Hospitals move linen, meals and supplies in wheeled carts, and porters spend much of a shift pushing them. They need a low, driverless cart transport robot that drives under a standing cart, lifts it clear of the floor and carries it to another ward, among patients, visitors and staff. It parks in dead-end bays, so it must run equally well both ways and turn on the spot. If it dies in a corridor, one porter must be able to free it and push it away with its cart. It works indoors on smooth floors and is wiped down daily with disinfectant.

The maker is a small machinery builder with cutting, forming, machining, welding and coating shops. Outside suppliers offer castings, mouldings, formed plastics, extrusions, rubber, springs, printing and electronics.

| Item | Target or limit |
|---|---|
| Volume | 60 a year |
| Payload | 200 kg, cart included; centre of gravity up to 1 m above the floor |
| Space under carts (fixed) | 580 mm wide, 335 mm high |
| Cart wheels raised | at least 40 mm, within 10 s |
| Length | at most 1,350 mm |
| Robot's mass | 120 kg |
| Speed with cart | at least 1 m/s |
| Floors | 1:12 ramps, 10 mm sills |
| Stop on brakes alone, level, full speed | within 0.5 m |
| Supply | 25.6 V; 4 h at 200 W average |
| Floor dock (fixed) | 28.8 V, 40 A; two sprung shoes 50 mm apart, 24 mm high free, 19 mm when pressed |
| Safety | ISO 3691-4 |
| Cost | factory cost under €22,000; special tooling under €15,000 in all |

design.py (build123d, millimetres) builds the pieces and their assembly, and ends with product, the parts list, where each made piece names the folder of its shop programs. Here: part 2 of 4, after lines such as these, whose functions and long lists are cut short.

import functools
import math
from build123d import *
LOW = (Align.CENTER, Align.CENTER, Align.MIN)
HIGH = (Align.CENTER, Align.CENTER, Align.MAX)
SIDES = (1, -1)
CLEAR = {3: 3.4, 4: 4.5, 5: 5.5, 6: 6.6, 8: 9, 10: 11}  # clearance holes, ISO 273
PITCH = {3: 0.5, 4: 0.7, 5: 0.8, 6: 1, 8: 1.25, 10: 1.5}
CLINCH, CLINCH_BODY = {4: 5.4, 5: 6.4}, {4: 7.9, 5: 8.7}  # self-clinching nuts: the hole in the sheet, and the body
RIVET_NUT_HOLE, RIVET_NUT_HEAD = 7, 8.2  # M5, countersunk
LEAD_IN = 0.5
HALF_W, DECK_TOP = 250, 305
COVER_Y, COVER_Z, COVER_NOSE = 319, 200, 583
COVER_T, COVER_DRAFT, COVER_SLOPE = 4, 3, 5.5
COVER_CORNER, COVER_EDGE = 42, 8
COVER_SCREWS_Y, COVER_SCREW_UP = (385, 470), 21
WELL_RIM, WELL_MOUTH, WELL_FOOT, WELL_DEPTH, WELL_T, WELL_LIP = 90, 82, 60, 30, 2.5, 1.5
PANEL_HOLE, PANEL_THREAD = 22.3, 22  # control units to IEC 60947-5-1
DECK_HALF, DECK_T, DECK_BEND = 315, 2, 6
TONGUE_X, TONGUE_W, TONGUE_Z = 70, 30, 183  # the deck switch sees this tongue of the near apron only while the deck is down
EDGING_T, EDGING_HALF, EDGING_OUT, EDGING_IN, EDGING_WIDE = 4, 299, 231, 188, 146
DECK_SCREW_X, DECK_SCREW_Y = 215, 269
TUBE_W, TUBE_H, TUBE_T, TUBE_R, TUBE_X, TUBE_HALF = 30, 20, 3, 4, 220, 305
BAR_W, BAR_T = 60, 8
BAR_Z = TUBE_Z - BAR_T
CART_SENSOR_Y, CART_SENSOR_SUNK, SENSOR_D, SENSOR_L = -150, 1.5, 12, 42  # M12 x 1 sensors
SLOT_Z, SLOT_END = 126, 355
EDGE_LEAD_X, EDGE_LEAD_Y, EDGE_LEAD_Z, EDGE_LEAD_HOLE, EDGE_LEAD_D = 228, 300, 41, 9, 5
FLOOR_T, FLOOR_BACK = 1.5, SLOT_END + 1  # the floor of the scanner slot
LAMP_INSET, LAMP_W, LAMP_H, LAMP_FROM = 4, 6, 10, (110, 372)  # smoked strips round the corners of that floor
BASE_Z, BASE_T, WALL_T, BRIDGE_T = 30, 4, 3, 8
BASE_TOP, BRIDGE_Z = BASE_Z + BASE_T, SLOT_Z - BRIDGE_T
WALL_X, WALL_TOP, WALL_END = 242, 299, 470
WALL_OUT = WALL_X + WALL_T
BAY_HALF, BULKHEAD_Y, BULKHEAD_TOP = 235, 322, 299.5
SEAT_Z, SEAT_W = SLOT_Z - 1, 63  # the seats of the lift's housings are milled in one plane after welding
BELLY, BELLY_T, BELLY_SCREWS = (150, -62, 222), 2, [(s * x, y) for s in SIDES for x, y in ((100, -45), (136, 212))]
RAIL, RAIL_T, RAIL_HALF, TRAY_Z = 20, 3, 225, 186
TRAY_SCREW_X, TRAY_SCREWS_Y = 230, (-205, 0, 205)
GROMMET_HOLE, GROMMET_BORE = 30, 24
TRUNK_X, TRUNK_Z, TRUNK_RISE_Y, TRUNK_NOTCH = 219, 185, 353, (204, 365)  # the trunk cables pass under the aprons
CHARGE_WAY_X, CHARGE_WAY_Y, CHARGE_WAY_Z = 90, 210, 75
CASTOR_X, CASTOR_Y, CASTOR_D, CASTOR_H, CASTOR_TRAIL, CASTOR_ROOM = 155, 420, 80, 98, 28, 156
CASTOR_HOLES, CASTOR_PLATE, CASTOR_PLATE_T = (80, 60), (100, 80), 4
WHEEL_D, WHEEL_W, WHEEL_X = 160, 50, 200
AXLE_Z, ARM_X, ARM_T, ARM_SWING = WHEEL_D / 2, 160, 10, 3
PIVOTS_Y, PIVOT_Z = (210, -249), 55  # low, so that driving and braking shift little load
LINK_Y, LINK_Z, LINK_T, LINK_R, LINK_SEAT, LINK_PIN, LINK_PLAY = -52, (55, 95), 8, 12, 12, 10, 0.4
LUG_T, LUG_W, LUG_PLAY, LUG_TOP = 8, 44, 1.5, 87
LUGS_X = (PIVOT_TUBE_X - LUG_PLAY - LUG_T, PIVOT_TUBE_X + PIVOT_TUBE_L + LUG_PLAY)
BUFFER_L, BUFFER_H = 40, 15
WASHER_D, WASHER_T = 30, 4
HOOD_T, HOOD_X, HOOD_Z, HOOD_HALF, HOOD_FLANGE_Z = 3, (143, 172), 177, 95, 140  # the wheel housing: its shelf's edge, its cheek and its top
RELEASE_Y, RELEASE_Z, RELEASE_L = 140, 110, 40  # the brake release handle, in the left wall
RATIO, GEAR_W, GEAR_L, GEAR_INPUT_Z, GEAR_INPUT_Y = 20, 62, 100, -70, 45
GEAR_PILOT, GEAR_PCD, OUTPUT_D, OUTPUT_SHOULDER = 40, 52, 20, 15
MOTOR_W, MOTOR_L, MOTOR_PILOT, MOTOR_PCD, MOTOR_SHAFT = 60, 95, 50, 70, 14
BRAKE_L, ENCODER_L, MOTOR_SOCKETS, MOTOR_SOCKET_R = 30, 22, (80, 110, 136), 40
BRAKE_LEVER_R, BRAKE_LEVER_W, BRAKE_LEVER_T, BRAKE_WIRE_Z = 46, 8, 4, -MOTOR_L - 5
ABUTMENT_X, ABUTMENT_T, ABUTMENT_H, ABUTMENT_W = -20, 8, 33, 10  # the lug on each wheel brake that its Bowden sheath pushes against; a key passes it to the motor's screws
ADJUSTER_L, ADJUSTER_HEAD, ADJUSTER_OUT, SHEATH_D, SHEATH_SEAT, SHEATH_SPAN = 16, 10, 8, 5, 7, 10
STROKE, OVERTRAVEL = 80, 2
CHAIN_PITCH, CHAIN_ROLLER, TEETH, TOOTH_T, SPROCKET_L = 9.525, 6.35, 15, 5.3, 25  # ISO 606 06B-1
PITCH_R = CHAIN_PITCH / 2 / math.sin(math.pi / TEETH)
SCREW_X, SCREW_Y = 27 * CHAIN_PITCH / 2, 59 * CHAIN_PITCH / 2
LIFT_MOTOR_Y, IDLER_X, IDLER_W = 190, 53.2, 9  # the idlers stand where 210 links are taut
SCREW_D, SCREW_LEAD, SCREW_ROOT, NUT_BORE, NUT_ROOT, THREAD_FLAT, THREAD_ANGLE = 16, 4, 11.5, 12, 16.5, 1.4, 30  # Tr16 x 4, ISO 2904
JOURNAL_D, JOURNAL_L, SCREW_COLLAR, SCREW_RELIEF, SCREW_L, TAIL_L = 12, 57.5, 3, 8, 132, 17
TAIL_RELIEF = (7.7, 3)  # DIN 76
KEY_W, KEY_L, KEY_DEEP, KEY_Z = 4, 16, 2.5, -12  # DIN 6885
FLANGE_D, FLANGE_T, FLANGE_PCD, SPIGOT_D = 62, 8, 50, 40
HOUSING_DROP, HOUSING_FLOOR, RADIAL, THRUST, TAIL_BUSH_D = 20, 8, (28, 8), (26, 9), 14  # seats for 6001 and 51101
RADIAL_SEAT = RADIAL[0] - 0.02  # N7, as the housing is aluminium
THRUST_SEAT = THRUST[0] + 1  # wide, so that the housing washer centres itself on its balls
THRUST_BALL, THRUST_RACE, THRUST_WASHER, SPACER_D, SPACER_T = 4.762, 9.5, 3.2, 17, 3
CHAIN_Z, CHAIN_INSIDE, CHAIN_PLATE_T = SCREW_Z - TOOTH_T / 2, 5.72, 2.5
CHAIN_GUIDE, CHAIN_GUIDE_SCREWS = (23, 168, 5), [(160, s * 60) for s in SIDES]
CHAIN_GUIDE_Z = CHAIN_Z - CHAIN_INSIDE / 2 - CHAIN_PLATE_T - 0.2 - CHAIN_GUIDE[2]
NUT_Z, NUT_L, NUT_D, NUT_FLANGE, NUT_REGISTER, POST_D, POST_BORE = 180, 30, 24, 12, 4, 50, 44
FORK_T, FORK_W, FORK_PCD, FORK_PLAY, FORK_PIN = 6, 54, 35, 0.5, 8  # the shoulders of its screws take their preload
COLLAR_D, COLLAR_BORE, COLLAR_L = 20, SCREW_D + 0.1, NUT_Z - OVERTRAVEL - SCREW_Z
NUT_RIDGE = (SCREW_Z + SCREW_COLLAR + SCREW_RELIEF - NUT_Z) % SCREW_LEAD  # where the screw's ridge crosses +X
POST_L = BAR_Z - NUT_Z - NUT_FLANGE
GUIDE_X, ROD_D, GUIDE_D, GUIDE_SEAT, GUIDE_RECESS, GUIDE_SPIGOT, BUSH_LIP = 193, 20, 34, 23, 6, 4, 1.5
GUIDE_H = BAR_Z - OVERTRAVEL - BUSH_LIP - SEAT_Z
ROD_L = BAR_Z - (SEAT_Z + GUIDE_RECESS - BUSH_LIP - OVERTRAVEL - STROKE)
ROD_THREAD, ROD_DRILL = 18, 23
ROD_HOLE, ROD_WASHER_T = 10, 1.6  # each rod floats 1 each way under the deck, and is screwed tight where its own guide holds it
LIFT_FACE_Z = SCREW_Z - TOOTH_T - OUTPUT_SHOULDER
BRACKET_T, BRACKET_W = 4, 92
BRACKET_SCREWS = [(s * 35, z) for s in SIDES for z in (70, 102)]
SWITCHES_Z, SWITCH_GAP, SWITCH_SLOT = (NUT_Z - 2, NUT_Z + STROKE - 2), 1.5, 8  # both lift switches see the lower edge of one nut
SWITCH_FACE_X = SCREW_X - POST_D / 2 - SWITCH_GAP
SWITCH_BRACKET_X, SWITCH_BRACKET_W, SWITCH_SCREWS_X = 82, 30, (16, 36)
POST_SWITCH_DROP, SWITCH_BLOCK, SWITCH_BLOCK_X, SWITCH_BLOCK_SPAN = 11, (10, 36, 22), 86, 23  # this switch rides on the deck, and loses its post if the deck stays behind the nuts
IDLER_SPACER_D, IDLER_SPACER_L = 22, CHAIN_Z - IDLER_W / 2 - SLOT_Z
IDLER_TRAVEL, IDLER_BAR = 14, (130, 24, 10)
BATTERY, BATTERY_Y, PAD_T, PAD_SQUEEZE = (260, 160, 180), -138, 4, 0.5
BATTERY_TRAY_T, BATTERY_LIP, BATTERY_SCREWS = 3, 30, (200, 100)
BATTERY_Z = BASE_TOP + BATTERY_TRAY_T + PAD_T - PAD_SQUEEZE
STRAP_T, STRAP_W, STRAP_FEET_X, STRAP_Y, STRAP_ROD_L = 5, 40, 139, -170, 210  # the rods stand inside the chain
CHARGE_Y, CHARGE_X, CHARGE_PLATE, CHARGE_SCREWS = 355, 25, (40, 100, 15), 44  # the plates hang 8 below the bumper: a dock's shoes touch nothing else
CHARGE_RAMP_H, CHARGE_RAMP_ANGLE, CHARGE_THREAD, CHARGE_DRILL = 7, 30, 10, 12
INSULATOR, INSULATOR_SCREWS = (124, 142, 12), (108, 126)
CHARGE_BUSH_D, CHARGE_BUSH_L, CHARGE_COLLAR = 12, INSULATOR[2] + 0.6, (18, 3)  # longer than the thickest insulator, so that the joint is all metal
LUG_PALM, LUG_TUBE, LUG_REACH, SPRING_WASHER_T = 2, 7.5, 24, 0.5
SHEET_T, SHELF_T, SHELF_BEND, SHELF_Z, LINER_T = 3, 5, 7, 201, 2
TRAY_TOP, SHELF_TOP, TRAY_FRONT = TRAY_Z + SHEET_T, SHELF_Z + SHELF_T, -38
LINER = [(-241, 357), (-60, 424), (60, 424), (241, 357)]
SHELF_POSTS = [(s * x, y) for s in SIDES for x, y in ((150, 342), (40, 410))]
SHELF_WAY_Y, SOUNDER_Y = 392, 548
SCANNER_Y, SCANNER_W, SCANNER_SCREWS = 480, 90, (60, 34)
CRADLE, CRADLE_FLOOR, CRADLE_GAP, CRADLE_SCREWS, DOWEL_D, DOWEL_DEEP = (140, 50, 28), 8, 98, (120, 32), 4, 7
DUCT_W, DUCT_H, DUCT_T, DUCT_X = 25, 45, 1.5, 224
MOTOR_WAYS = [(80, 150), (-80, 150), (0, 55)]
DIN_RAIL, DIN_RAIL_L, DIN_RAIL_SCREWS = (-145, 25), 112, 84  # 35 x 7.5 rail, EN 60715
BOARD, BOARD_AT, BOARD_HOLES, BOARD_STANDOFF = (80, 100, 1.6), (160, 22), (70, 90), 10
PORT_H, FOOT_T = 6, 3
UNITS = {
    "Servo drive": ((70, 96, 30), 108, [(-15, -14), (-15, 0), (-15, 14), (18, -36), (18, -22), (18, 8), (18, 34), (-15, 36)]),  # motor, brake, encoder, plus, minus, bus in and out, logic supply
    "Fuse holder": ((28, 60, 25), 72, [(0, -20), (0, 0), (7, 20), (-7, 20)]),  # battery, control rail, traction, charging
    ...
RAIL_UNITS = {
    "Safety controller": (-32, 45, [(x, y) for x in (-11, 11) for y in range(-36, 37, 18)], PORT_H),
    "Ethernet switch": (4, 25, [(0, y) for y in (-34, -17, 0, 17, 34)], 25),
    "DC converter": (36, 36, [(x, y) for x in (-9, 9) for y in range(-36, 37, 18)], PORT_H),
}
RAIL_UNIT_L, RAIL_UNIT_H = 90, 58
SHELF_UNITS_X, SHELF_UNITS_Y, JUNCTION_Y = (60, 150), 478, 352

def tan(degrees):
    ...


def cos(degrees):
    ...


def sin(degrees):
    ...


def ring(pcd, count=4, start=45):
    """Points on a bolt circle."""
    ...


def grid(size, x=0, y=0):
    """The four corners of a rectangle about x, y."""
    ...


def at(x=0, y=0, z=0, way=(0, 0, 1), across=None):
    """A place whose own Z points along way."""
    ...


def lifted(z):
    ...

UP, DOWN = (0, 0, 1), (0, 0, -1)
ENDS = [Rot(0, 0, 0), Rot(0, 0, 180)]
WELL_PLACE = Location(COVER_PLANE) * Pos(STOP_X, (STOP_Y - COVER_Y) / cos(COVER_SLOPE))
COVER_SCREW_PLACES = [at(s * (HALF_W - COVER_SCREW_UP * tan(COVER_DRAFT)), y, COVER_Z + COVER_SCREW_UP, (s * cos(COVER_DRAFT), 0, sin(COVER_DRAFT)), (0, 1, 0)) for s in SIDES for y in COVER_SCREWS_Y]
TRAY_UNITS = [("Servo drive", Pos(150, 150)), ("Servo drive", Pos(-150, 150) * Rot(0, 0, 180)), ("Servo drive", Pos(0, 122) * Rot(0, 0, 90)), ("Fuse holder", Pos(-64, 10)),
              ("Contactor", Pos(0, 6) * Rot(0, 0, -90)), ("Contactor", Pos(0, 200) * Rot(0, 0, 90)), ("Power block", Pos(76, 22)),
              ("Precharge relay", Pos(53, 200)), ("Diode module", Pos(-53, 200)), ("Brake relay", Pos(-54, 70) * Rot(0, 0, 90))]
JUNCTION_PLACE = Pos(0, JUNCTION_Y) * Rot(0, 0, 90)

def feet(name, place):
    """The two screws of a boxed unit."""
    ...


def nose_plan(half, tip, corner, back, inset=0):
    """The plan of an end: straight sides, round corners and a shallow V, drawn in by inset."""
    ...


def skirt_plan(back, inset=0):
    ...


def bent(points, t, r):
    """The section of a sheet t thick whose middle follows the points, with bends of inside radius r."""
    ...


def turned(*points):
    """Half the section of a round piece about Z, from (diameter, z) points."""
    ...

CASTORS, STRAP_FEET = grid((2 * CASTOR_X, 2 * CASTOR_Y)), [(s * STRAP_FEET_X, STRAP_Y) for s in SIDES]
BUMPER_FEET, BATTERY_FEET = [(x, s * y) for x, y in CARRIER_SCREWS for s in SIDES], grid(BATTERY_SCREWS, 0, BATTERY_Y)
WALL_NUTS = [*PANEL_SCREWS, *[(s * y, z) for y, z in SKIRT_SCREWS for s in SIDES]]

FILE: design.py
def make_arm_buffer():
    with BuildPart() as buffer:
        with BuildSketch(Plane.YZ):
            Rectangle(BUFFER_L, BUFFER_H, align=(Align.CENTER, Align.MIN))
        extrude(amount=ARM_T)
    return buffer.part


def make_end_washer():
    return sleeve(WASHER_D, CLEAR[8], WASHER_T)


# ---------------------------------------------------------------- Lift

def thread_groove(root, crest, first, turns):
    """The turns of a right-hand Tr groove from the diameter root out past the diameter crest; the first starts on +X at the height first."""
    past = crest / 2 + math.copysign(0.3, crest - root)
    mouth = THREAD_FLAT / 2 + abs(past - root / 2) * tan(THREAD_ANGLE / 2)
    with BuildPart() as groove:
        with BuildSketch(Plane.XZ):
            Polygon(*[(root / 2, -THREAD_FLAT / 2), (past, -mouth), (past, mouth), (root / 2, THREAD_FLAT / 2)][::1 if crest > root else -1], align=None)
        sweep(path=Helix(SCREW_LEAD, SCREW_LEAD, root / 2), is_frenet=True)
    return [Pos(0, 0, first + k * SCREW_LEAD) * groove.part for k in range(turns)]


def journal_outline():
    tail, d = -JOURNAL_L - TAIL_L, JOURNAL_D
    return [(8, tail), (10, tail + 1), (10, -JOURNAL_L), (d - 0.6, -JOURNAL_L), (d, 0.3 - JOURNAL_L), (d, 0), (SCREW_D, 0)]


def make_lift_screw():
    start, relief = SCREW_COLLAR + SCREW_RELIEF, SCREW_ROOT - 0.3
    with BuildPart() as screw:  # the shoulder that bears on the sprocket at z = 0
        revolve(turned((0, -JOURNAL_L - TAIL_L), *journal_outline(), (SCREW_D, SCREW_COLLAR), (relief, SCREW_COLLAR), (relief, start), (SCREW_D, start),
                       (SCREW_D, SCREW_L - 2.4), (relief, SCREW_L), (0, SCREW_L)), Axis.Z)
        add(lifted(-JOURNAL_L - TAIL_RELIEF[1]) * sleeve(JOURNAL_D, *TAIL_RELIEF), mode=Mode.SUBTRACT)
        with BuildSketch(Plane.YZ.offset(JOURNAL_D / 2)):
            with Locations((0, KEY_Z)):
                SlotOverall(KEY_L, KEY_W, rotation=90)
        extrude(amount=-KEY_DEEP, mode=Mode.SUBTRACT)
        for turn in thread_groove(SCREW_ROOT, SCREW_D, start - SCREW_LEAD / 2, round((SCREW_L - start) / SCREW_LEAD) + 2):
            add(turn, mode=Mode.SUBTRACT)
    return screw.part


def nut_outline():
    register, step = POST_BORE - 0.3, NUT_FLANGE + NUT_REGISTER
    return [(POST_D - 1, 0), (POST_D, LEAD_IN), (POST_D, NUT_FLANGE), (register, NUT_FLANGE), (register, step - LEAD_IN), (register - 1, step), (NUT_D, step), (NUT_D, NUT_L - LEAD_IN), (NUT_D - 1, NUT_L)]


def make_lift_nut():
    with BuildPart() as nut:
        revolve(turned((NUT_BORE, 0), *nut_outline(), (NUT_BORE, NUT_L)), Axis.Z)
        with Locations(*ring(FORK_PCD, 2, 90)):
            Hole(6 / 2)  # M6
        for turn in thread_groove(NUT_ROOT, NUT_BORE, NUT_RIDGE - 2 * SCREW_LEAD, round(NUT_L / SCREW_LEAD) + 3):
            add(turn, mode=Mode.SUBTRACT)
    return nut.part


def make_nut_fork():
    reach = GUIDE_X - SCREW_X
    with BuildPart() as fork:  # it rides the guide's barrel and keeps the nut from turning, so that the nut floats under the deck
        with BuildSketch():
            Circle(FORK_W / 2)
            Rectangle(reach + 8, FORK_W, align=(Align.MIN, Align.CENTER))
            with Locations((-POST_D / 2, 0)):  # cut back behind the flange that the lift switches see
                Rectangle(8, FORK_W, mode=Mode.SUBTRACT)
            with Locations((reach + GUIDE_D / 2 - 2, 0)):
                SlotCenterToCenter(GUIDE_D, GUIDE_D + FORK_PLAY, mode=Mode.SUBTRACT)
            Circle(COLLAR_D / 2 + 0.5, mode=Mode.SUBTRACT)
            with Locations(*ring(FORK_PCD, 2, 90)):
                Circle(FORK_PIN / 2 + 0.2, mode=Mode.SUBTRACT)
        extrude(amount=FORK_T)
    return fork.part


def make_nut_post():
    return sleeve(POST_D, POST_BORE, POST_L)


def make_stop_collar():
    return sleeve(COLLAR_D, COLLAR_BORE, COLLAR_L)  # it stands on the sprocket, and stops the nut while the fork's screws are still 2.8 clear of the chain


def flange_outline(drop):
    """A housing's spigot and flange; the flange stands on z = 0."""
    return [(SPIGOT_D - 2, -drop), (SPIGOT_D, 1 - drop), (SPIGOT_D, 0), (FLANGE_D - 1, 0), (FLANGE_D, LEAD_IN), (FLANGE_D, FLANGE_T - LEAD_IN), (FLANGE_D - 1, FLANGE_T)]


def housing_bore():
    floor, seat = HOUSING_FLOOR - HOUSING_DROP, FLANGE_T - RADIAL[1] - 0.5  # the radial bearing stays clear of its shoulder, so that the thrust bearing carries
    return [(RADIAL_SEAT + 1, FLANGE_T), (RADIAL_SEAT, FLANGE_T - LEAD_IN), (RADIAL_SEAT, seat), (THRUST_SEAT, seat), (THRUST_SEAT, floor),
            (TAIL_BUSH_D, floor), (TAIL_BUSH_D, LEAD_IN - HOUSING_DROP), (TAIL_BUSH_D + 1, -HOUSING_DROP)]


def make_screw_housing():
    with BuildPart() as housing:
        revolve(turned(*flange_outline(HOUSING_DROP), *housing_bore()), Axis.Z)
        with Locations(*ring(FLANGE_PCD)):
            Hole(CLEAR[6] / 2)
    return housing.part


def make_bearing_spacer():
    return sleeve(SPACER_D, JOURNAL_D + 0.2, SPACER_T)


def guide_outline():
    return [*flange_outline(GUIDE_SPIGOT), (GUIDE_D, FLANGE_T), (GUIDE_D, GUIDE_H - LEAD_IN), (GUIDE_D - 1, GUIDE_H)]


def guide_recess():
    """Room for the lower bush's flange and the stop washer."""
    return [(WASHER_D + 3, -GUIDE_SPIGOT), (WASHER_D + 2, LEAD_IN - GUIDE_SPIGOT), (WASHER_D + 2, GUIDE_RECESS), (GUIDE_SEAT + 1, GUIDE_RECESS), (GUIDE_SEAT, GUIDE_RECESS + LEAD_IN)]


def make_guide_housing():
    with BuildPart() as housing:
        revolve(turned(*guide_outline(), (GUIDE_SEAT + 1, GUIDE_H), (GUIDE_SEAT, GUIDE_H - LEAD_IN), *guide_recess()[::-1]), Axis.Z)
        with Locations(*ring(FLANGE_PCD)):
            Hole(CLEAR[6] / 2)
    return housing.part


def make_guide_rod():
    with BuildPart() as rod:  # its top at z = 0
        Cylinder(ROD_D / 2, ROD_L, align=HIGH)
        chamfer(rod.edges().filter_by(GeomType.CIRCLE), 1)
        with Locations(at(), at(0, 0, -ROD_L, DOWN)):
            Cylinder(8 / 2, ROD_THREAD, align=HIGH, mode=Mode.SUBTRACT)  # M8
            Cylinder(6.8 / 2, ROD_DRILL, align=HIGH, mode=Mode.SUBTRACT)
    return rod.part


def idler_spacer_outline():
    return [(IDLER_SPACER_D - 1, 0), (IDLER_SPACER_D, LEAD_IN), (IDLER_SPACER_D, IDLER_SPACER_L - 6), (16, IDLER_SPACER_L - 3), (16, IDLER_SPACER_L)]


def make_idler_spacer():
    with BuildPart() as spacer:
        revolve(turned((10.5, 0), *idler_spacer_outline(), (10.5, IDLER_SPACER_L)), Axis.Z)
    return spacer.part


def make_idler_bar():
    with BuildPart() as bar:  # the nut of both idler bolts, so that the chain is tensioned from above
        with BuildSketch():
            RectangleRounded(*IDLER_BAR[:2], 4)
            with Locations(*[(s * IDLER_X, 0) for s in SIDES]):
                Circle(10 / 2, mode=Mode.SUBTRACT)  # M10
        extrude(amount=IDLER_BAR[2])
    return bar.part


def make_chain_guide():
    width, length, t = CHAIN_GUIDE
    with BuildPart() as guide:  # the chain's long run lies on it
        with BuildSketch():
            with Locations((HOOD_X[0] + width / 2 - 0.5, 0)):
                RectangleRounded(width, length, 3)
        extrude(amount=t)
        with Locations(*[(x, y, t) for x, y in CHAIN_GUIDE_SCREWS]):
            CounterSinkHole(CLEAR[4] / 2, 2.24 * 4 / 2, counter_sink_angle=90)
    return guide.part


def make_switch_bracket():
    mid, top = BRACKET_T / 2, BAR_Z - OVERTRAVEL - 1.5 - SLOT_Z
    with BuildPart() as bracket:
        extrude(Plane.XZ * bent([(SWITCH_SCREWS_X[0] - 10, mid), (SWITCH_BRACKET_X, mid), (SWITCH_BRACKET_X, top)], BRACKET_T, BRACKET_T), amount=SWITCH_BRACKET_W / 2, both=True)
        with BuildSketch(Plane.YZ.offset(SWITCH_BRACKET_X)):
            with Locations(*[(0, z - SLOT_Z - 1) for z in SWITCHES_Z]):
                SlotCenterToCenter(SWITCH_SLOT, SENSOR_D + 0.5, rotation=90)  # each switch is set in height here, and in gap by its nuts
        extrude(amount=BRACKET_T, both=True, mode=Mode.SUBTRACT)
        with Locations(*[(x, 0) for x in SWITCH_SCREWS_X]):
            Hole(CLEAR[6] / 2, 2 * BRACKET_T)
    return bracket.part


def make_switch_block():
    with BuildPart() as block:  # it hangs under the near cross bar, whose underside is at z = 0
        with BuildSketch(Plane.YZ):
            Rectangle(*SWITCH_BLOCK[1:], align=(Align.CENTER, Align.MAX))
            with Locations((0, -POST_SWITCH_DROP)):
                Circle(SENSOR_D / 2, mode=Mode.SUBTRACT)  # M12 x 1
        extrude(amount=SWITCH_BLOCK[0] / 2, both=True)
        with Locations(*[(0, s * SWITCH_BLOCK_SPAN / 2) for s in SIDES]):
            Hole(CLEAR[5] / 2)
    return block.part


def make_lift_motor_bracket():
    back, mid = BAY_HALF - LIFT_MOTOR_Y - BRACKET_T / 2, BRACKET_T / 2
    with BuildPart() as bracket:  # the gearbox's face at its origin
        extrude(Plane.YZ * bent([(-40, mid), (back, mid), (back, 56 - LIFT_FACE_Z)], BRACKET_T, BRACKET_T), amount=BRACKET_W / 2, both=True)
        fillet(bracket.edges().filter_by(Axis.Z).group_by(Axis.Y)[0], 15)
        Hole(GEAR_PILOT / 2 + 0.15)
        with Locations(*ring(GEAR_PCD)):
            Hole(CLEAR[5] / 2)
        with Locations(*[at(x, back, z - LIFT_FACE_Z, (0, 1, 0)) for x, z in BRACKET_SCREWS]):
            Cylinder(CLINCH[5] / 2, BRACKET_T, mode=Mode.SUBTRACT)
    return bracket.part


def make_deck_cross_bar():
    with BuildPart() as bar:  # its underside is milled after welding; it only rests on the nut posts, so the drive can't pull the deck down
        with BuildSketch():
            RectangleRounded(2 * TUBE_X + TUBE_W, BAR_W, 3)
            for s in SIDES:
                with Locations((s * IDLER_X, 0)):
                    SlotCenterToCenter(IDLER_TRAVEL, 12, rotation=90, mode=Mode.SUBTRACT)  # a key reaches the idler's bolt
                with Locations((s * SCREW_X, 0)):
                    Circle(SCREW_D / 2 + 2, mode=Mode.SUBTRACT)
                with Locations((s * GUIDE_X, 0)):
                    Circle(ROD_HOLE / 2, mode=Mode.SUBTRACT)
                with Locations((SWITCH_BLOCK_X, s * SWITCH_BLOCK_SPAN / 2)):
                    Circle(5 / 2, mode=Mode.SUBTRACT)  # M5
        extrude(amount=BAR_T)
    return bar.part


def box_tube(half):
    """Steel tube 30 x 20 x 3 along Y."""
    with BuildPart() as tube:
        with BuildSketch(Plane.XZ):
            RectangleRounded(TUBE_W, TUBE_H, TUBE_R)
            RectangleRounded(TUBE_W - 2 * TUBE_T, TUBE_H - 2 * TUBE_T, TUBE_R - TUBE_T, mode=Mode.SUBTRACT)
        extrude(amount=half, both=True)
    return tube.part


def make_deck_side_tube():
    with BuildPart() as tube:
        add(box_tube(TUBE_HALF))
        with Locations(*[(DECK_SCREW_X - TUBE_X, s * DECK_SCREW_Y, TUBE_H / 2) for s in SIDES]):
            CounterSinkHole(RIVET_NUT_HOLE / 2, RIVET_NUT_HEAD / 2, TUBE_H / 2, 90)
        with Locations(*[(0, s * CART_SENSOR_Y) for s in SIDES]):
            Hole(SENSOR_D / 2)  # M12 x 1, at both ends so that one tube serves both sides
    return tube.part


def make_deck_cross_tube():
    return box_tube(TUBE_X - TUBE_W / 2)


# ---------------------------------------------------------------- Carriers of the electrics

def make_battery_tray():
    t, top = BATTERY_TRAY_T, BATTERY_LIP
    x, y = BATTERY[0] / 2 + 1 + t / 2, BATTERY[1] / 2 + 1 + t / 2
    with BuildPart() as tray:
        extrude(Plane.XZ * bent([(-x, top), (-x, t / 2), (x, t / 2), (x, top)], t, t), amount=y - 10, both=True)
        extrude(Plane.YZ * bent([(-y, top), (-y, t / 2), (y, t / 2), (y, top)], t, t), amount=x - 10, both=True)
        with Locations(*grid(BATTERY_SCREWS)):
            Hole(CLEAR[5] / 2)
    return tray.part


def make_battery_pad():
    with BuildPart() as pad:
        with BuildSketch():
            RectangleRounded(BATTERY[0] - 20, BATTERY[1] - 20, 5)
            RectangleRounded(BATTERY[0] - 100, BATTERY[1] - 90, 10, mode=Mode.SUBTRACT)
            with Locations(*grid(BATTERY_SCREWS)):
                Circle(6, mode=Mode.SUBTRACT)
        extrude(amount=PAD_T)
    return pad.part


def make_battery_strap():
    with BuildPart() as strap:  # two nuts draw it down, and the battery into its pad; it lifts straight off
        with BuildSketch():
            RectangleRounded(2 * STRAP_FEET_X + 16, STRAP_W, 8)
            with Locations(*[(s * STRAP_FEET_X, 0) for s in SIDES]):
                Circle(CLEAR[5] / 2 + 0.25, mode=Mode.SUBTRACT)
        extrude(amount=STRAP_T)
    return strap.part


def make_charge_insulator():
    with BuildPart() as insulator:
        with BuildSketch():
            RectangleRounded(*INSULATOR[:2], 8)
        extrude(amount=INSULATOR[2])
        with Locations(*grid((2 * CHARGE_X, CHARGE_SCREWS))):
            Hole(CHARGE_BUSH_D / 2 + 0.25)
        with Locations(*grid(INSULATOR_SCREWS)):
            Hole(5 / 2)  # M5
    return insulator.part


def make_charge_plate():
    width, length, height = CHARGE_PLATE
    half, ramp = length / 2, CHARGE_RAMP_H / tan(CHARGE_RAMP_ANGLE)
    with BuildPart() as plate:  # the contact face on top, a ramp at each end
        with BuildSketch(Plane.YZ):
            Polygon((-half, 0), (half, 0), (half, height - CHARGE_RAMP_H), (half - ramp, height), (ramp - half, height), (-half, height - CHARGE_RAMP_H), align=None)
        extrude(amount=width / 2, both=True)
        with Locations(*[(0, s * CHARGE_SCREWS / 2) for s in SIDES]):
            Cylinder(6 / 2, CHARGE_THREAD, align=LOW, mode=Mode.SUBTRACT)  # M6
            Cylinder(5 / 2, CHARGE_DRILL, align=LOW, mode=Mode.SUBTRACT)
    return plate.part


def charge_bush_outline():
    return [(CHARGE_BUSH_D - 0.6, 0), (CHARGE_BUSH_D, 0.3), (CHARGE_BUSH_D, CHARGE_BUSH_L), (CHARGE_COLLAR[0], CHARGE_BUSH_L), (CHARGE_COLLAR[0], CHARGE_BUSH_L + CHARGE_COLLAR[1])]


def make_charge_bush():
    with BuildPart() as bush:  # it carries the current from the plate up to the lug
        revolve(turned((CLEAR[6], 0), *charge_bush_outline(), (CLEAR[6], CHARGE_BUSH_L + CHARGE_COLLAR[1])), Axis.Z)
    return bush.part


def make_scanner_bracket():
    with BuildPart() as bracket:
        Box(*CRADLE, align=LOW)
        with Locations((0, 0, CRADLE_FLOOR)):
            Box(CRADLE_GAP, CRADLE[1], CRADLE[2], align=LOW, mode=Mode.SUBTRACT)
        with Locations(*grid(CRADLE_SCREWS)):
            Hole(CLEAR[6] / 2)
        with Locations(*grid(SCANNER_SCREWS)):
            Hole(CLEAR[5] / 2)
        with Locations(*[(s * CRADLE_SCREWS[0] / 2, 0, CRADLE[2]) for s in SIDES]):
            Hole(DOWEL_D / 2, DOWEL_DEEP)
            Hole(DOWEL_D / 2 - 0.1, DOWEL_DEEP + 2)
    return bracket.part


TRAY_WAYS = [*MOTOR_WAYS, *[(s * CHARGE_WAY_X, CHARGE_WAY_Y) for s in SIDES]]
TRAY_FEET = [foot for name, place in TRAY_UNITS for foot in feet(name, place)]
DIN_RAIL_FEET = [Pos(DIN_RAIL[0] + s * DIN_RAIL_SCREWS / 2, DIN_RAIL[1]) for s in SIDES]
SHELF_UNIT_PLACES = [Pos(x, SHELF_UNITS_Y) for x in SHELF_UNITS_X]
COMPUTER_PLACE = Pos(sum(SHELF_UNITS_X) / 2, SHELF_UNITS_Y)
SHELF_FEET = [foot for place in (*SHELF_UNIT_PLACES, COMPUTER_PLACE) for foot in feet("Computer", place)]


def make_electronics_plate():
    with BuildPart() as plate:
        with BuildSketch():
            RectangleRounded(2 * WALL_X - 6, 2 * BAY_HALF, 4)
            with Locations((0, TRAY_FRONT)):  # the battery stands here
                RectangleRounded(2 * DUCT_X - DUCT_W - 9, 2 * BAY_HALF, 6, align=(Align.CENTER, Align.MAX), mode=Mode.SUBTRACT)
            with Locations(*TRAY_WAYS):
                Circle(GROMMET_HOLE / 2, mode=Mode.SUBTRACT)
            with Locations(*[(s * TRAY_SCREW_X, y) for s in SIDES for y in TRAY_SCREWS_Y]):
                Circle(CLEAR[5] / 2 + 0.25, mode=Mode.SUBTRACT)
            with Locations(*TRAY_FEET, *DIN_RAIL_FEET):
                Circle(CLINCH[4] / 2, mode=Mode.SUBTRACT)
            with Locations(*grid(BOARD_HOLES, *BOARD_AT)):
                Circle(3 / 2, mode=Mode.SUBTRACT)  # M3
        extrude(amount=SHEET_T)
    return plate.part


def make_io_board():
    with BuildPart() as board:
        with BuildSketch():
            RectangleRounded(*BOARD[:2], 3)
            with Locations(*grid(BOARD_HOLES)):
                Circle(3.2 / 2, mode=Mode.SUBTRACT)
        extrude(amount=BOARD[2])
    return board.part


def make_end_shelf():
    mid, rise, first, last = SHELF_T / 2, 36, COVER_SCREWS_Y[0] - 15, COVER_SCREWS_Y[1] + 15
    side = HALF_W - (COVER_T + mid) / cos(COVER_DRAFT) - (SHELF_Z + mid - COVER_Z) * tan(COVER_DRAFT)
    lean = side - (rise - mid) * tan(COVER_DRAFT)
    with BuildPart() as shelf:
        with BuildSketch():
            add(nose_plan(HALF_W, COVER_NOSE, COVER_CORNER, BULKHEAD_Y + 7, COVER_T + 1.5))
            with Locations(*[(s * HALF_W, (first + last) / 2) for s in SIDES]):
                Rectangle(40, last - first + 2 * SHELF_T, mode=Mode.SUBTRACT)  # bend reliefs
            with Locations(*[(s * HALF_W, BULKHEAD_Y) for s in SIDES]):  # the trunk cables rise here
                Rectangle(2 * (HALF_W - TRUNK_NOTCH[0]), 2 * (TRUNK_NOTCH[1] - BULKHEAD_Y), mode=Mode.SUBTRACT)
        extrude(amount=SHELF_T)
        extrude(Plane.XZ.offset(-first) * bent([(-lean, rise), (-side, mid), (side, mid), (lean, rise)], SHELF_T, SHELF_BEND), amount=last - first, dir=(0, 1, 0))
        with Locations(*[Pos(0, 0, -SHELF_Z) * place for place in COVER_SCREW_PLACES]):
            Hole(5 / 2, COVER_T + SHELF_T + 2)  # M5
        with Locations((0, SHELF_WAY_Y)):
            Hole(GROMMET_HOLE / 2)
        with Locations((0, SOUNDER_Y)):
            Hole(PANEL_HOLE / 2)
        with Locations(*SHELF_POSTS):
            Hole(CLEAR[6] / 2 + 0.2)
        with Locations(*SHELF_FEET, *feet("Junction box", JUNCTION_PLACE)):
            Hole(4 / 2)  # M4
    return shelf.part


def make_slot_liner():
    height, (x, y), wing = SHELF_Z - SLOT_Z - FLOOR_T - 0.5, LINER[3], Vector(*LINER[3]) - Vector(*LINER[2])
    with BuildPart() as liner:  # its top at z = 0
        extrude(bent(LINER, LINER_T, LINER_T), amount=height, dir=DOWN)
        with Locations(*[Pos(s * x, y, -height) * Rot(0, 0, s * math.degrees(math.atan2(wing.Y, wing.X))) for s in SIDES]):
            Box(16, 4 * LINER_T, 2 * LAMP_H, mode=Mode.SUBTRACT)  # for the lamps' leads
    return liner.part


# ---------------------------------------------------------------- Standard parts

@functools.cache
def sleeve(outside, bore, length):
    with BuildPart() as part:
        Cylinder(outside / 2, length, align=LOW)
        Hole(bore / 2)
    return part.part


@functools.cache
def standard_screw(standard, d, length):
    """A socket screw: ISO4762 cap head, ISO7380 button head, ISO10642 countersunk or ISO4026 set screw."""
    cap, button, rise, key = {3: (5.5, 5.7, 1.65, 2.5), 4: (7, 7.6, 2.2, 3), 5: (8.5, 9.5, 2.75, 4), 6: (10, 10.5, 3.3, 5), 8: (13, 14, 4.4, 6), 10: (16, 17.5, 5.5, 8)}[d]
    head = {"ISO4762": [(d, 0), (cap, 0), (cap, 0.9 * d), (cap - 0.2 * d, d)], "ISO7380": [(d, 0), (button, 0), (button, 0.15 * rise), (0.8 * button, 0.65 * rise), (0.45 * button, rise)],
            "ISO10642": [(d, -0.62 * d), (2.24 * d, 0)], "ISO4026": [(d, 0)]}[standard]
    top, key = head[-1][1], key if standard == "ISO4762" else 0.6 * d
    with BuildPart() as screw:
        revolve(turned((0, -length), (0.8 * d, -length), (d, 0.1 * d - length), *head, (0, top)), Axis.Z)
        with BuildSketch(Plane.XY.offset(top)):
            RegularPolygon(key / 2, 6, major_radius=False)
        extrude(amount=-0.4 * d, mode=Mode.SUBTRACT)
    return screw.part


def screw_of(size):
    standard, d, length = size.replace(" M", "x").split("x")
    return standard_screw(standard, int(d), int(length))


def shoulder_screw(d, length, size, tail, head, key):
    """ISO 7379: the shoulder seats on z = 0, and the thread points down."""
    neck, relief, top = size - 1.4 * PITCH[size], -2.25 * PITCH[size], length + head[1]
    with BuildPart() as screw:
        revolve(turned((0, -tail), (size - 1.5, -tail), (size, 0.75 - tail), (size, relief), (neck, relief), (neck, 0), (d - 0.6, 0), (d, 0.3), (d, length - 2), (d - 0.6, length - 2), (d - 0.6, length),
                       (head[0], length), (head[0], top - 0.6), (head[0] - 1.2, top), (0, top)), Axis.Z)
        with BuildSketch(Plane.XY.offset(top)):
            RegularPolygon(key / 2, 6, major_radius=False)
        extrude(amount=-0.6 * head[1], mode=Mode.SUBTRACT)
    return screw.part


@functools.cache
def hex_nut(d, flats, high, collar=0):
    """A hexagon nut; with a collar, one with a nylon insert."""
    with BuildPart() as nut:
        with BuildSketch():
            RegularPolygon(flats / 2, 6, major_radius=False)
        extrude(amount=high)
        if collar:
            Cylinder(0.47 * flats, high + collar, align=LOW)
        Hole(d / 2)
    return nut.part


@functools.cache
def standoff(d, flats, length, stud):
    """A hexagon standoff with a stud below and a tapped hole on top."""
    with BuildPart() as post:
        with BuildSketch():
            RegularPolygon(flats / 2, 6, major_radius=False)
        extrude(amount=length)
        Cylinder(d / 2, stud, align=HIGH)
        with Locations((0, 0, length)):
            Hole(d / 2, 2.4 * d)
    return post.part


@functools.cache
def flanged_bush(bore, outside, length, flange, lip):
    with BuildPart() as bush:  # the flange stands on z = 0, the sleeve points down
        revolve(turned((bore + 0.08, lip - length), (outside - 0.8, lip - length), (outside, lip - length + 0.8), (outside, 0), (flange, 0), (flange, lip), (bore + 0.08, lip)), Axis.Z)
    return bush.part


@functools.cache
def parallel_key(width, length):
    with BuildPart() as key:  # DIN 6885 A along Z, standing on x = 0
        with BuildSketch(Plane.YZ):
            SlotOverall(length, width, rotation=90)
        extrude(amount=width)
    return key.part

@functools.cache
def clinch_nut(d):
    with BuildPart() as nut:  # its body stands on the sheet at z = 0
        revolve(turned((d, -0.9), (CLINCH[d], -0.9), (CLINCH[d], 0), (CLINCH_BODY[d], 0), (CLINCH_BODY[d], 2), (d, 2)), Axis.Z)
    return nut.part


def make_rivet_nut():
    with BuildPart() as nut:  # flush at z = 0; the collar that folds out behind the wall isn't drawn
        revolve(turned((5.6, 0), (RIVET_NUT_HEAD, 0), (RIVET_NUT_HOLE, (RIVET_NUT_HOLE - RIVET_NUT_HEAD) / 2), (RIVET_NUT_HOLE, -11.5), (5, -11.5), (5, -6), (5.6, -6)), Axis.Z)
    return nut.part


def make_cable_lug():
    with BuildPart() as lug:  # the palm lies on z = 0, the cable leaves toward -Y
        with BuildSketch():
            with Locations((0, -4)):
                SlotCenterToCenter(8, 12, rotation=90)
            Circle(6.4 / 2, mode=Mode.SUBTRACT)
        extrude(amount=LUG_PALM)
        with Locations(at(0, -LUG_REACH, LUG_TUBE / 2 + 0.2, (0, 1, 0))):
            Cylinder(LUG_TUBE / 2, 14, align=LOW)
            Cylinder(5.5 / 2, 11, align=LOW, mode=Mode.SUBTRACT)
    return lug.part


def make_dowel():
    with BuildPart() as dowel:
        Cylinder(DOWEL_D / 2, 12, align=LOW)
        chamfer(dowel.edges().filter_by(GeomType.CIRCLE), 0.4)
    return dowel.part


def rubber_grommet(hole, bore, lip, t):
    with BuildPart() as grommet:  # for a sheet from z = 0 to t
        revolve(turned((bore, -2), (lip - 2, -2), (lip, 0), (hole, 0), (hole, t), (lip, t), (lip - 2, t + 2), (bore, t + 2)), Axis.Z)
    return grommet.part


def make_thrust_bearing_shaft_washer():
    with BuildPart() as washer:  # its back on z = 0
        add(sleeve(THRUST[0] - 0.2, JOURNAL_D, THRUST_WASHER))
        fillet(washer.edges().filter_by(GeomType.CIRCLE).group_by(Axis.Z)[0], 0.3)
        with Locations((0, 0, THRUST[1] / 2 + 0.02 * THRUST_BALL - 0.02)):
            Torus(THRUST_RACE, 0.52 * THRUST_BALL, mode=Mode.SUBTRACT)
    return washer.part


def make_thrust_bearing_housing_washer():
    with BuildPart() as washer:  # with the cage and its balls
        with Locations((0, 0, THRUST[1] / 2)):
            Cylinder(THRUST_RACE + 0.58 * THRUST_BALL, 0.35 * THRUST_BALL)
            Cylinder(THRUST_RACE - 0.58 * THRUST_BALL, THRUST_BALL, mode=Mode.SUBTRACT)
            with PolarLocations(THRUST_RACE, 11):
                Sphere(THRUST_BALL / 2)
        add(sleeve(THRUST[0], JOURNAL_D + 1, THRUST_WASHER))
    return washer.part


# ---------------------------------------------------------------- Bought units of the drives

def make_gearbox_case():
    with BuildPart() as case:  # the output along Z from the mounting face, the motor along Y
        with BuildSketch():
            RectangleRounded(GEAR_W, GEAR_W, 6)
        extrude(amount=-14)
        Cylinder(GEAR_W / 2 - 1, GEAR_L / 2, align=HIGH)  # planetary stage
        Cylinder(GEAR_PILOT / 2 - 0.02, 4, align=LOW)
        with BuildSketch(Plane.XY.offset(GEAR_INPUT_Z)):  # bevel stage
            RectangleRounded(GEAR_W, GEAR_W, 3)
        extrude(amount=GEAR_L + GEAR_INPUT_Z, both=True)
        with Locations(*ring(GEAR_PCD)):
            Hole(5 / 2, 13)
        with Locations((0, 0, 4)):
            Hole(25.2 / 2, GEAR_L - 10)
        with Locations(at(0, GEAR_INPUT_Y, GEAR_INPUT_Z, (0, 1, 0))):
            Box(MOTOR_W, MOTOR_W, GEAR_INPUT_Y - GEAR_W / 2, align=HIGH)
            Hole(MOTOR_PILOT / 2, 4)
            Hole(22.4 / 2, GEAR_INPUT_Y)
            with Locations(*ring(MOTOR_PCD)):
                Hole(5 / 2, 12)
    return case.part


def gearbox_output(length, key):
    """The output shaft, 20 h7 with a keyway to DIN 6885 and an M8 end hole."""
    end = OUTPUT_SHOULDER + length
    with BuildPart() as shaft:
        revolve(turned((0, 16 - GEAR_L), (25, 16 - GEAR_L), (25, OUTPUT_SHOULDER), (OUTPUT_D, OUTPUT_SHOULDER), (OUTPUT_D, end - 1), (OUTPUT_D - 2, end), (8, end), (8, end - 19), (0, end - 19)), Axis.Z)
        with Locations((OUTPUT_D / 2 - 3.5, 0, OUTPUT_SHOULDER + length / 2)):
            add(parallel_key(6, key), mode=Mode.SUBTRACT)
    return shaft.part


def make_gearbox_input():
    with BuildPart() as pinion:  # in the motor's coordinates: its keyed hub takes the motor's shaft
        revolve(turned((MOTOR_SHAFT, 6), (22, 6), (22, 26), (16, GEAR_INPUT_Y - 13), (0, GEAR_INPUT_Y - 13), (0, 30), (MOTOR_SHAFT, 30)), Axis.Z)
        Box(MOTOR_SHAFT / 2 + 2.3, 5, 26, align=(Align.MIN, Align.CENTER, Align.MIN), mode=Mode.SUBTRACT)
    return pinion.part


def motor_can(d, start, length, socket):
    """A length of the motor's body with its socket on +Y."""
    with BuildPart() as can:
        with Locations((0, 0, -start)):
            Cylinder(d / 2, length, align=HIGH)
        with Locations(at(0, MOTOR_SOCKET_R, -socket, (0, 1, 0))):
            Cylinder(7, MOTOR_SOCKET_R - d / 2 + 2, align=HIGH)
    return can.part


def make_motor_stator():
    with BuildPart() as stator:  # the flange's face at z = 0
        add(motor_can(MOTOR_W - 2, 0, MOTOR_L, MOTOR_SOCKETS[0]))
        with BuildSketch():
            RectangleRounded(MOTOR_W, MOTOR_W, 4)
            with Locations(*ring(MOTOR_PCD)):
                Circle(CLEAR[5] / 2, mode=Mode.SUBTRACT)
        extrude(amount=-8)
        Cylinder(MOTOR_PILOT / 2 - 0.02, 3, align=LOW)
        revolve(turned((0, -MOTOR_L), (8.2, -MOTOR_L), (8.2, -81), (35, -81), (35, -13), (14.2, -13), (14.2, 3), (0, 3)), Axis.Z, mode=Mode.SUBTRACT)
    return stator.part


def make_motor_rotor():
    tail, disc = -MOTOR_L - BRAKE_L - 12, -MOTOR_L - 4
    with BuildPart() as rotor:  # shaft, magnets and the brake's disc
        revolve(turned((0, tail), (8, tail), (8, disc - 3), (42, disc - 3), (42, disc), (8, disc), (8, -80), (34, -80), (34, -14), (MOTOR_SHAFT, -14), (MOTOR_SHAFT, 29), (12, 30), (0, 30)), Axis.Z)
        with Locations((MOTOR_SHAFT / 2 - 3, 0, 17)):
            add(parallel_key(5, 16))
    return rotor.part


def make_motor_brake():
    with BuildPart() as brake:
        add(motor_can(MOTOR_W - 4, MOTOR_L, BRAKE_L, MOTOR_SOCKETS[1]))
        with Locations((0, 0, -MOTOR_L)):
            CounterBoreHole(8.4 / 2, 22, 7.3)
    return brake.part


ABUTMENT = at(ABUTMENT_X, BRAKE_LEVER_R, BRAKE_WIRE_Z, (-1, 0, 0))


def make_wheel_brake():
    with BuildPart() as brake:
        add(make_motor_brake())
        with Locations((0, BRAKE_LEVER_R + 6, BRAKE_WIRE_Z)):
            Box(BRAKE_LEVER_W, BRAKE_LEVER_R + 10 - MOTOR_W / 2, BRAKE_LEVER_T, align=(Align.CENTER, Align.MAX, Align.CENTER))
        with Locations((ABUTMENT_X, BRAKE_LEVER_R + 6, BRAKE_WIRE_Z)):
            Box(ABUTMENT_T, ABUTMENT_H, ABUTMENT_W, align=(Align.MIN, Align.MAX, Align.CENTER))
        with Locations(ABUTMENT):
            Hole(5 / 2, ABUTMENT_T + 1)  # M5
            Hole(2 / 2, MOTOR_W)  # the wire's nipple bears behind the lever
    return brake.part


def make_cable_adjuster():
    with BuildPart() as adjuster:  # a hollow M5 screw; the sheath's ferrule seats in its head
        with BuildSketch():
            RegularPolygon(8 / 2, 6, major_radius=False)
        extrude(amount=ADJUSTER_HEAD)
        Cylinder(5 / 2, ADJUSTER_L, align=HIGH)
        with Locations((0, 0, ADJUSTER_HEAD)):
            CounterBoreHole(2 / 2, SHEATH_D / 2 + 0.2, SHEATH_SEAT)
    return adjuster.part


def make_motor_encoder():
    with BuildPart() as encoder:
        add(motor_can(44, MOTOR_L + BRAKE_L, ENCODER_L, MOTOR_SOCKETS[2]))
        with Locations((0, 0, -MOTOR_L - BRAKE_L)):
            Hole(8.4 / 2, 13)
    return encoder.part


def make_wheel_centre():
    half, rim = WHEEL_W / 2, WHEEL_D - 24
    with BuildPart() as centre:  # bore 20 H7, keyway 6
        revolve(turned((OUTPUT_D, -half), (38, -half), (40, -5), (rim - 14, -5), (rim - 12, -half), (rim, -half), (rim, half), (rim - 12, half), (rim - 14, 5), (40, 5), (38, half), (OUTPUT_D, half)), Axis.Z)
        Box(OUTPUT_D / 2 + 2.8, 6, WHEEL_W, align=(Align.MIN, Align.CENTER, Align.CENTER), mode=Mode.SUBTRACT)
        with PolarLocations(41, 6):
            Hole(11)
    return centre.part


def make_wheel_tread():
    with BuildPart() as tread:
        Cylinder(WHEEL_D / 2, WHEEL_W)
        fillet(tread.edges().filter_by(GeomType.CIRCLE), 5)
        Hole(WHEEL_D / 2 - 12)
    return tread.part


def make_castor_plate():
    with BuildPart() as plate:  # its top at z = 0
        with BuildSketch():
            RectangleRounded(*CASTOR_PLATE, 8)
            with Locations(*grid(CASTOR_HOLES)):
                Circle(CLEAR[8] / 2, mode=Mode.SUBTRACT)
        extrude(amount=-CASTOR_PLATE_T)
        Cylinder(32, 7, align=HIGH)
    return plate.part


def make_castor_fork():
    axle = CASTOR_D / 2 - CASTOR_H
    with BuildPart() as fork:
        with Locations((0, 0, -7.1)):
            Cylinder(32, 8, align=HIGH)  # sealed swivel race
        with BuildSketch(Plane.YZ):
            with BuildLine():
                FilletPolyline((-24, -12), (CASTOR_TRAIL - 14, axle - 14), (CASTOR_TRAIL + 18, axle - 14), (28, -12), close=True, radius=(1, 12, 12, 1))
            make_face()
            with Locations((CASTOR_TRAIL, axle)):
                Circle(6.05, mode=Mode.SUBTRACT)
        extrude(amount=6, both=True)
    return fork.part


def make_castor_wheels():
    with BuildPart() as wheels:  # two wheels on one axle
        with Locations(*[(0, 0, s * 18.5) for s in SIDES]):
            Cylinder(CASTOR_D / 2, 24)
        fillet(wheels.edges().filter_by(GeomType.CIRCLE), 3)
        Cylinder(6, 63)
    return wheels.part


@functools.cache
def sprocket(bore, key=0):
    """A 06B sprocket with a tooth gap on +X; its teeth stand on z = 0, and with a key it has a hub above them."""
    with BuildPart() as part:
        with BuildSketch():
            Circle(PITCH_R + 1.9)
            with PolarLocations(PITCH_R, TEETH):
                Circle(CHAIN_ROLLER / 2 + 0.1, mode=Mode.SUBTRACT)
                Polygon((-1.3, -3), (3, -4.8), (3, 4.8), (-1.3, 3), align=None, mode=Mode.SUBTRACT)
        extrude(amount=TOOTH_T)
        if key:
            Cylinder(17, SPROCKET_L, align=LOW)
            Box(bore / 2 + key / 2 - 0.2, key, SPROCKET_L, align=(Align.MIN, Align.CENTER, Align.MIN), mode=Mode.SUBTRACT)
        if bore == OUTPUT_D:
            with Locations(at(0, 17, SPROCKET_L - 8, (0, 1, 0))):
                Hole(5 / 2, 17)  # set screw
        Hole(bore / 2)
    return part.part


def make_idler_sprocket():
    with BuildPart() as idler:  # with the outer ring of its bearing
        add(sleeve(30, 17.2, IDLER_W))
        with Locations((0, 0, (IDLER_W - TOOTH_T) / 2)):
            add(sprocket(30))
    return idler.part


# The chain runs anticlockwise round the screws and idlers, and the other way round the motor's sprocket.
CHAIN_WHEELS = [(SCREW_X, -SCREW_Y, 1), (SCREW_X, SCREW_Y, 1), (IDLER_X, SCREW_Y, 1), (0, LIFT_MOTOR_Y, -1), (-IDLER_X, SCREW_Y, 1), (-SCREW_X, SCREW_Y, 1), (-SCREW_X, -SCREW_Y, 1)]


def on_wheel(wheel, angle, out=0):
    """A point on a sprocket's pitch circle, or out to the right of the chain."""
    return Vector(wheel[0], wheel[1]) + Vector(cos(angle), sin(angle)) * (PITCH_R + wheel[2] * out)


def chain_wraps():
    """For each sprocket: the angle at which the chain meets it, and the angle that it wraps."""
    headings = []
    for a, b in zip(CHAIN_WHEELS, CHAIN_WHEELS[1:] + CHAIN_WHEELS[:1]):
        step = Vector(b[0] - a[0], b[1] - a[1])
        headings.append(math.degrees(math.atan2(step.Y, step.X) - math.asin((b[2] - a[2]) * PITCH_R / step.length)))
    return [(come - 90 * hand, hand * round(hand * (go - come) % 360, 6)) for (_, _, hand), come, go in zip(CHAIN_WHEELS, headings[-1:] + headings, headings)]


def chain_rollers():
    """Each roller's centre, and for each sprocket the angle of a roller that lies on it."""
    rollers, phases, wraps, lead = [], [], chain_wraps(), 0.75  # lead: pitches from where the chain meets a sprocket to the next roller
    for k, (wheel, (start, wrap)) in enumerate(zip(CHAIN_WHEELS, wraps)):
        step, after = math.copysign(360 / TEETH, wrap), (k + 1) % len(wraps)
        phases.append(start + lead * step)
        while lead < wrap / step:
            rollers.append(on_wheel(wheel, start + lead * step))
            lead += 1
        lead -= wrap / step
        leave, meet = on_wheel(wheel, start + wrap), on_wheel(CHAIN_WHEELS[after], wraps[after][0])
        while lead < (meet - leave).length / CHAIN_PITCH:
            rollers.append(leave + (meet - leave).normalized() * lead * CHAIN_PITCH)
            lead += 1
        lead -= (meet - leave).length / CHAIN_PITCH
    return rollers, phases


def chain_outline(out):
    wraps = chain_wraps()
    with BuildSketch() as outline:
        with BuildLine():
            for k, (wheel, (start, wrap)) in enumerate(zip(CHAIN_WHEELS, wraps)):
                Line(on_wheel(CHAIN_WHEELS[k - 1], sum(wraps[k - 1]), out), on_wheel(wheel, start, out))
                ThreePointArc(*[on_wheel(wheel, start + wrap * part, out) for part in (0, 0.5, 1)])
        make_face()
    return outline.sketch


def make_lift_chain():
    plates = chain_outline(4.1) - chain_outline(-4.1)
    with BuildPart() as chain:  # the link plates are drawn as two bands, without the connecting link
        for s in SIDES:
            extrude(Pos(0, 0, s * CHAIN_INSIDE / 2) * plates, amount=CHAIN_PLATE_T, dir=(0, 0, s))
        with Locations(*chain_rollers()[0]):
            Cylinder(CHAIN_ROLLER / 2, CHAIN_INSIDE)
    return chain.part


# ---------------------------------------------------------------- Bought electrics

def sockets(points, top, height=PORT_H):
    """Plugs that stand on a unit's top."""
    return [Pos(x, y, top) * Solid.make_cylinder(5.5, height) for x, y in points]


@functools.cache
def boxed_unit(name):
    (w, l, h), span, ports = UNITS[name]
    with BuildPart() as unit:
        Box(w, l, h, align=LOW)
        fillet(unit.edges().filter_by(Axis.Z), 4)
        with BuildSketch():
            RectangleRounded(min(w, 60) - 10, span + 12, 3)
            with Locations(*[(0, s * span / 2) for s in SIDES]):
                Circle(CLEAR[4] / 2, mode=Mode.SUBTRACT)
        extrude(amount=FOOT_T)
        if ports:
            add(sockets(ports, h))
    return unit.part


def make_din_rail():
    with BuildPart() as rail:
        extrude(Plane.YZ * bent([(-17.5, 7), (-13, 7), (-13, 0.5), (13, 0.5), (13, 7), (17.5, 7)], 1, 0.5), amount=DIN_RAIL_L / 2, both=True)
        with Locations(*[(s * DIN_RAIL_SCREWS / 2, 0) for s in SIDES]):
            Hole(CLEAR[4] / 2)
    return rail.part


@functools.cache
def rail_unit(name):
    _, w, ports, plugs = RAIL_UNITS[name]
    with BuildPart() as unit:  # its sprung clips snap under the lips of the rail
        with BuildSketch(Plane.YZ):
            Polygon((0, 7.5), (16, 7.5), (16, 24), (17.5, 24), (17.5, 6.5), (17, 6.5), (18, 4), (19, 4), (19, 24), (21, 24), (21, 4), (RAIL_UNIT_L / 2, 4), (RAIL_UNIT_L / 2, RAIL_UNIT_H), (0, RAIL_UNIT_H), align=None)
            mirror(about=Plane.YZ)
        extrude(amount=w / 2, both=True)
        add(sockets(ports, RAIL_UNIT_H, plugs))
    return unit.part


def make_cable_duct():
    with BuildPart() as duct:  # an open duct with slotted walls
        Box(DUCT_W, 2 * BAY_HALF, DUCT_H, align=LOW)
        with Locations((0, 0, DUCT_T)):
            Box(DUCT_W - 2 * DUCT_T, 2 * BAY_HALF, DUCT_H, align=LOW, mode=Mode.SUBTRACT)
        with Locations(*[(0, y, 14) for y in range(-210, 211, 30)]):
            Box(DUCT_W, 8, DUCT_H, align=LOW, mode=Mode.SUBTRACT)
        with Locations(*[(TRAY_SCREW_X - DUCT_X, y) for y in TRAY_SCREWS_Y]):
            Hole(CLEAR[5] / 2 + 0.25)
    return duct.part


BATTERY_PORTS = [(-90, 55), (90, 55), (115, 35), (115, 10)]  # plus, minus, CAN, remote on and off


def make_battery():
    with BuildPart() as battery:
        Box(*BATTERY, align=LOW)
        fillet(battery.edges().filter_by(Axis.Z), 8)
        add(sockets(BATTERY_PORTS, BATTERY[2]))
        with BuildSketch(Plane.XY.offset(BATTERY[2])):  # its handle, folded flat
            with Locations((0, 22)):
                RectangleRounded(130, 56, 12)
            with Locations((0, 10)):
                RectangleRounded(106, 56, 4, mode=Mode.SUBTRACT)
        extrude(amount=8)
    return battery.part


def make_laser_scanner():
    with BuildPart() as scanner:
        with BuildSketch():
            RectangleRounded(SCANNER_W, SCANNER_W, 10)
        extrude(amount=44)
        revolve(turned((0, 44), (62, 44), (80, 80), (80, 86), (74, 89), (0, 89)), Axis.Z)  # the hood that the beam turns in
        with Locations(*[at(x, y, 0, DOWN) for x, y in grid(SCANNER_SCREWS)]):
            Hole(5 / 2, 11)
    return scanner.part


def make_panel_unit():
    with BuildPart() as unit:  # a sounder, switch or socket for a 22.3 hole; the panel's front at z = 0
        revolve(turned((0, -28), (PANEL_THREAD, -28), (PANEL_THREAD, 0), (29, 0), (28, 3), (22, 3), (20, 5), (0, 5)), Axis.Z)
    return unit.part


def make_release_handle():
    with BuildPart() as handle:
        revolve(turned((0, -RELEASE_L), (PANEL_THREAD, -RELEASE_L), (PANEL_THREAD, 0), (29, 0), (28, 5), (0, 5)), Axis.Z)
        with BuildSketch(Plane.XY.offset(5)):
            SlotOverall(27, 8)
        extrude(amount=16)
        with Locations(*[at(s * SHEATH_SPAN / 2, 0, -RELEASE_L, DOWN) for s in SIDES]):
            Hole(SHEATH_D / 2 + 0.2, SHEATH_SEAT)  # the sheaths' seats
    return handle.part


def make_signal_lamp():
    with BuildPart() as lamp:  # a flexible strip as it is laid round a corner, under the scanner's plane
        with BuildSketch():
            add(skirt_plan(LAMP_FROM[1], LAMP_INSET))
            add(skirt_plan(LAMP_FROM[1] - 1, LAMP_INSET + LAMP_W), mode=Mode.SUBTRACT)
            with Locations((LAMP_FROM[0], 0)):
                Rectangle(HALF_W, COVER_NOSE, align=(Align.MIN, Align.MIN), mode=Mode.INTERSECT)
        extrude(amount=LAMP_H / 2, both=True)
    return lamp.part


def make_stop_button_body():
    with BuildPart() as body:  # the collar stands on the panel at z = 0
        revolve(turned((0, -13), (PANEL_THREAD, -13), (PANEL_THREAD, 0), (29.5, 0), (29.5, 10), (27.5, 11), (18.3, 11), (18.3, 5), (0, 5)), Axis.Z)
    return body.part


def make_stop_button_head():
    with BuildPart() as head:
        revolve(turned((0, 10), (18, 10), (18, 20), (40, 20), (40, 39), (0, 39)), Axis.Z)
        fillet(head.edges().filter_by(GeomType.CIRCLE).sort_by(Axis.Z)[-1], 9.5)
    return head.part


def make_stop_button_contacts():
    with BuildPart() as contacts:
        with Locations((0, 0, -13)):
            Box(29.5, 29.5, 6, align=HIGH)
            Box(20, 38, 34, align=HIGH)
    return contacts.part


# ---------------------------------------------------------------- Where the copies stand

def each(places, *offsets):
    """Every offset at every place."""
    return [place * offset for place in places for offset in offsets]


def spots(points, z=0, way=UP):
    return [at(x, y, z, way) for x, y in points]


def sided(x, points, out=1):
    """At each (y, z) on the right, then on the left, pointing outward."""
    return [at(s * x, y, z, (s * out, 0, 0), (0, 0, -s * out)) for s in SIDES for y, z in points]


def paired(x, y, z, out=1):
    return sided(x, [(y, z)], out)


def on_arms(y=0, z=0):
    """In the planes of the right and the left arms."""
    return [Pos(ARM_X, y, z), Pos(-ARM_X - ARM_T, y, z)]


def handed(x, y, z):
    """Right and left of the middle, the left one turned round."""
    return [Pos(x, y, z), Pos(-x, y, z) * Rot(0, 0, 180)]


def flipped(z):
    """As drawn on the right, and turned over on the left."""
    return [lifted(z), lifted(z) * Rot(0, 180, 0)]


PHASES = chain_rollers()[1]
AXLES = paired(ARM_X, 0, AXLE_Z)
MOTORS = [at(s * (ARM_X + GEAR_INPUT_Z), GEAR_INPUT_Y, AXLE_Z, (0, -1, 0)) for s in SIDES]
LIFT_GEARBOX = at(0, LIFT_MOTOR_Y, LIFT_FACE_Z, UP, (-1, 0, 0))
LIFT_OUTPUT = Pos(0, LIFT_MOTOR_Y, LIFT_FACE_Z) * Rot(0, 0, PHASES[3])
LIFT_MOTOR = at(0, LIFT_MOTOR_Y - GEAR_INPUT_Y, LIFT_FACE_Z + GEAR_INPUT_Z, (0, 1, 0), (-1, 0, 0))
WHEEL_SHAFT, WHEEL_KEY, LIFT_SHAFT, LIFT_KEY = WHEEL_W - 1, 32, SPROCKET_L, 20
THRUST_Z, IDLER_Z = SEAT_Z - HOUSING_DROP + HOUSING_FLOOR, CHAIN_Z - IDLER_W / 2
PIVOTS, LINK_PINS, LINK_X = [(y, PIVOT_Z) for y in PIVOTS_Y], [(LINK_Y, z) for z in LINK_Z], ARM_X - LINK_PLAY - 1
STOP_BUTTONS = each(ENDS, WELL_PLACE * lifted(-WELL_DEPTH))
BOARD_Z = TRAY_TOP + BOARD_STANDOFF
CART_SENSOR_Z, STRAP_Z, SWITCH_BRACKET = DECK_TOP + EDGING_T - CART_SENSOR_SUNK, BATTERY_Z + BATTERY[2], ENDS[1] * Pos(0, SCREW_Y)
DECK_SWITCH, POST_SWITCH = at(TONGUE_X, -DECK_HALF - SWITCH_GAP, TRUNK_Z, (0, -1, 0)), at(SWITCH_FACE_X, -SCREW_Y, BAR_Z - POST_SWITCH_DROP, (-1, 0, 0))
MAIN_TERMINALS, SERVICE_TERMINALS = [[(s * CHARGE_X, CHARGE_Y + end * CHARGE_SCREWS / 2) for s in SIDES] for end in (-1, 1)]
TERMINALS, TERMINAL_Z = MAIN_TERMINALS + SERVICE_TERMINALS, BASE_TOP + CHARGE_BUSH_L + CHARGE_COLLAR[1]

PLACES = {
    "Base plate": [lifted(BASE_Z)],
    "Side wall": [Pos(WALL_X, 0), Pos(-WALL_OUT, 0)],
    "Base nut": [*spots(BUMPER_FEET + BELLY_SCREWS, BASE_TOP), *spots(BATTERY_FEET + STRAP_FEET, BASE_Z, DOWN)],
    "Wall nut": each(ENDS, *[at(WALL_X, y, z, (-1, 0, 0)) for y, z in WALL_NUTS]),
    "Wall grommet": each(ENDS, at(WALL_X, EDGE_LEAD_Y, EDGE_LEAD_Z, (1, 0, 0))),
    "Bridge grommet": each(ENDS, Pos(EDGE_LEAD_X, EDGE_LEAD_Y, SLOT_Z)),
    "Rail nut": each(ENDS, *[at(TRAY_SCREW_X, y, TRAY_Z - RAIL_T, DOWN) for y in TRAY_SCREWS_Y]),
    "Lower bulkhead": [Pos(0, BAY_HALF)],
    "Battery bulkhead": [ENDS[1] * Pos(0, BAY_HALF)],
    "Bridge": each(ENDS, lifted(BRIDGE_Z)),
    "Upper bulkhead": each(ENDS, Pos(0, BULKHEAD_Y)),
    **{name: [Pos(s * (x + LUG_T / 2), y, PIVOT_Z) * end for s in SIDES for x in LUGS_X] for name, y, end in zip(("Pivot lug", "Castor arm lug"), PIVOTS_Y, ENDS)},
    "Tray rail": handed(WALL_X, 0, TRAY_Z),
    "Wheel housing": ENDS,
    "Chain guide": each(ENDS, lifted(CHAIN_GUIDE_Z)),
    "Chain guide screw": each(ENDS, *spots(CHAIN_GUIDE_SCREWS, CHAIN_GUIDE_Z + CHAIN_GUIDE[2])),
    "Belly plate": [lifted(BASE_Z - BELLY_T)],
    "Belly screw": spots(BELLY_SCREWS, BASE_Z - BELLY_T, DOWN),
    "Castor plate": spots(CASTORS, CASTOR_H),
    "Castor fork": spots(CASTORS, CASTOR_H),
    "Castor wheels": [at(x, y + CASTOR_TRAIL, CASTOR_D / 2, (1, 0, 0)) for x, y in CASTORS],
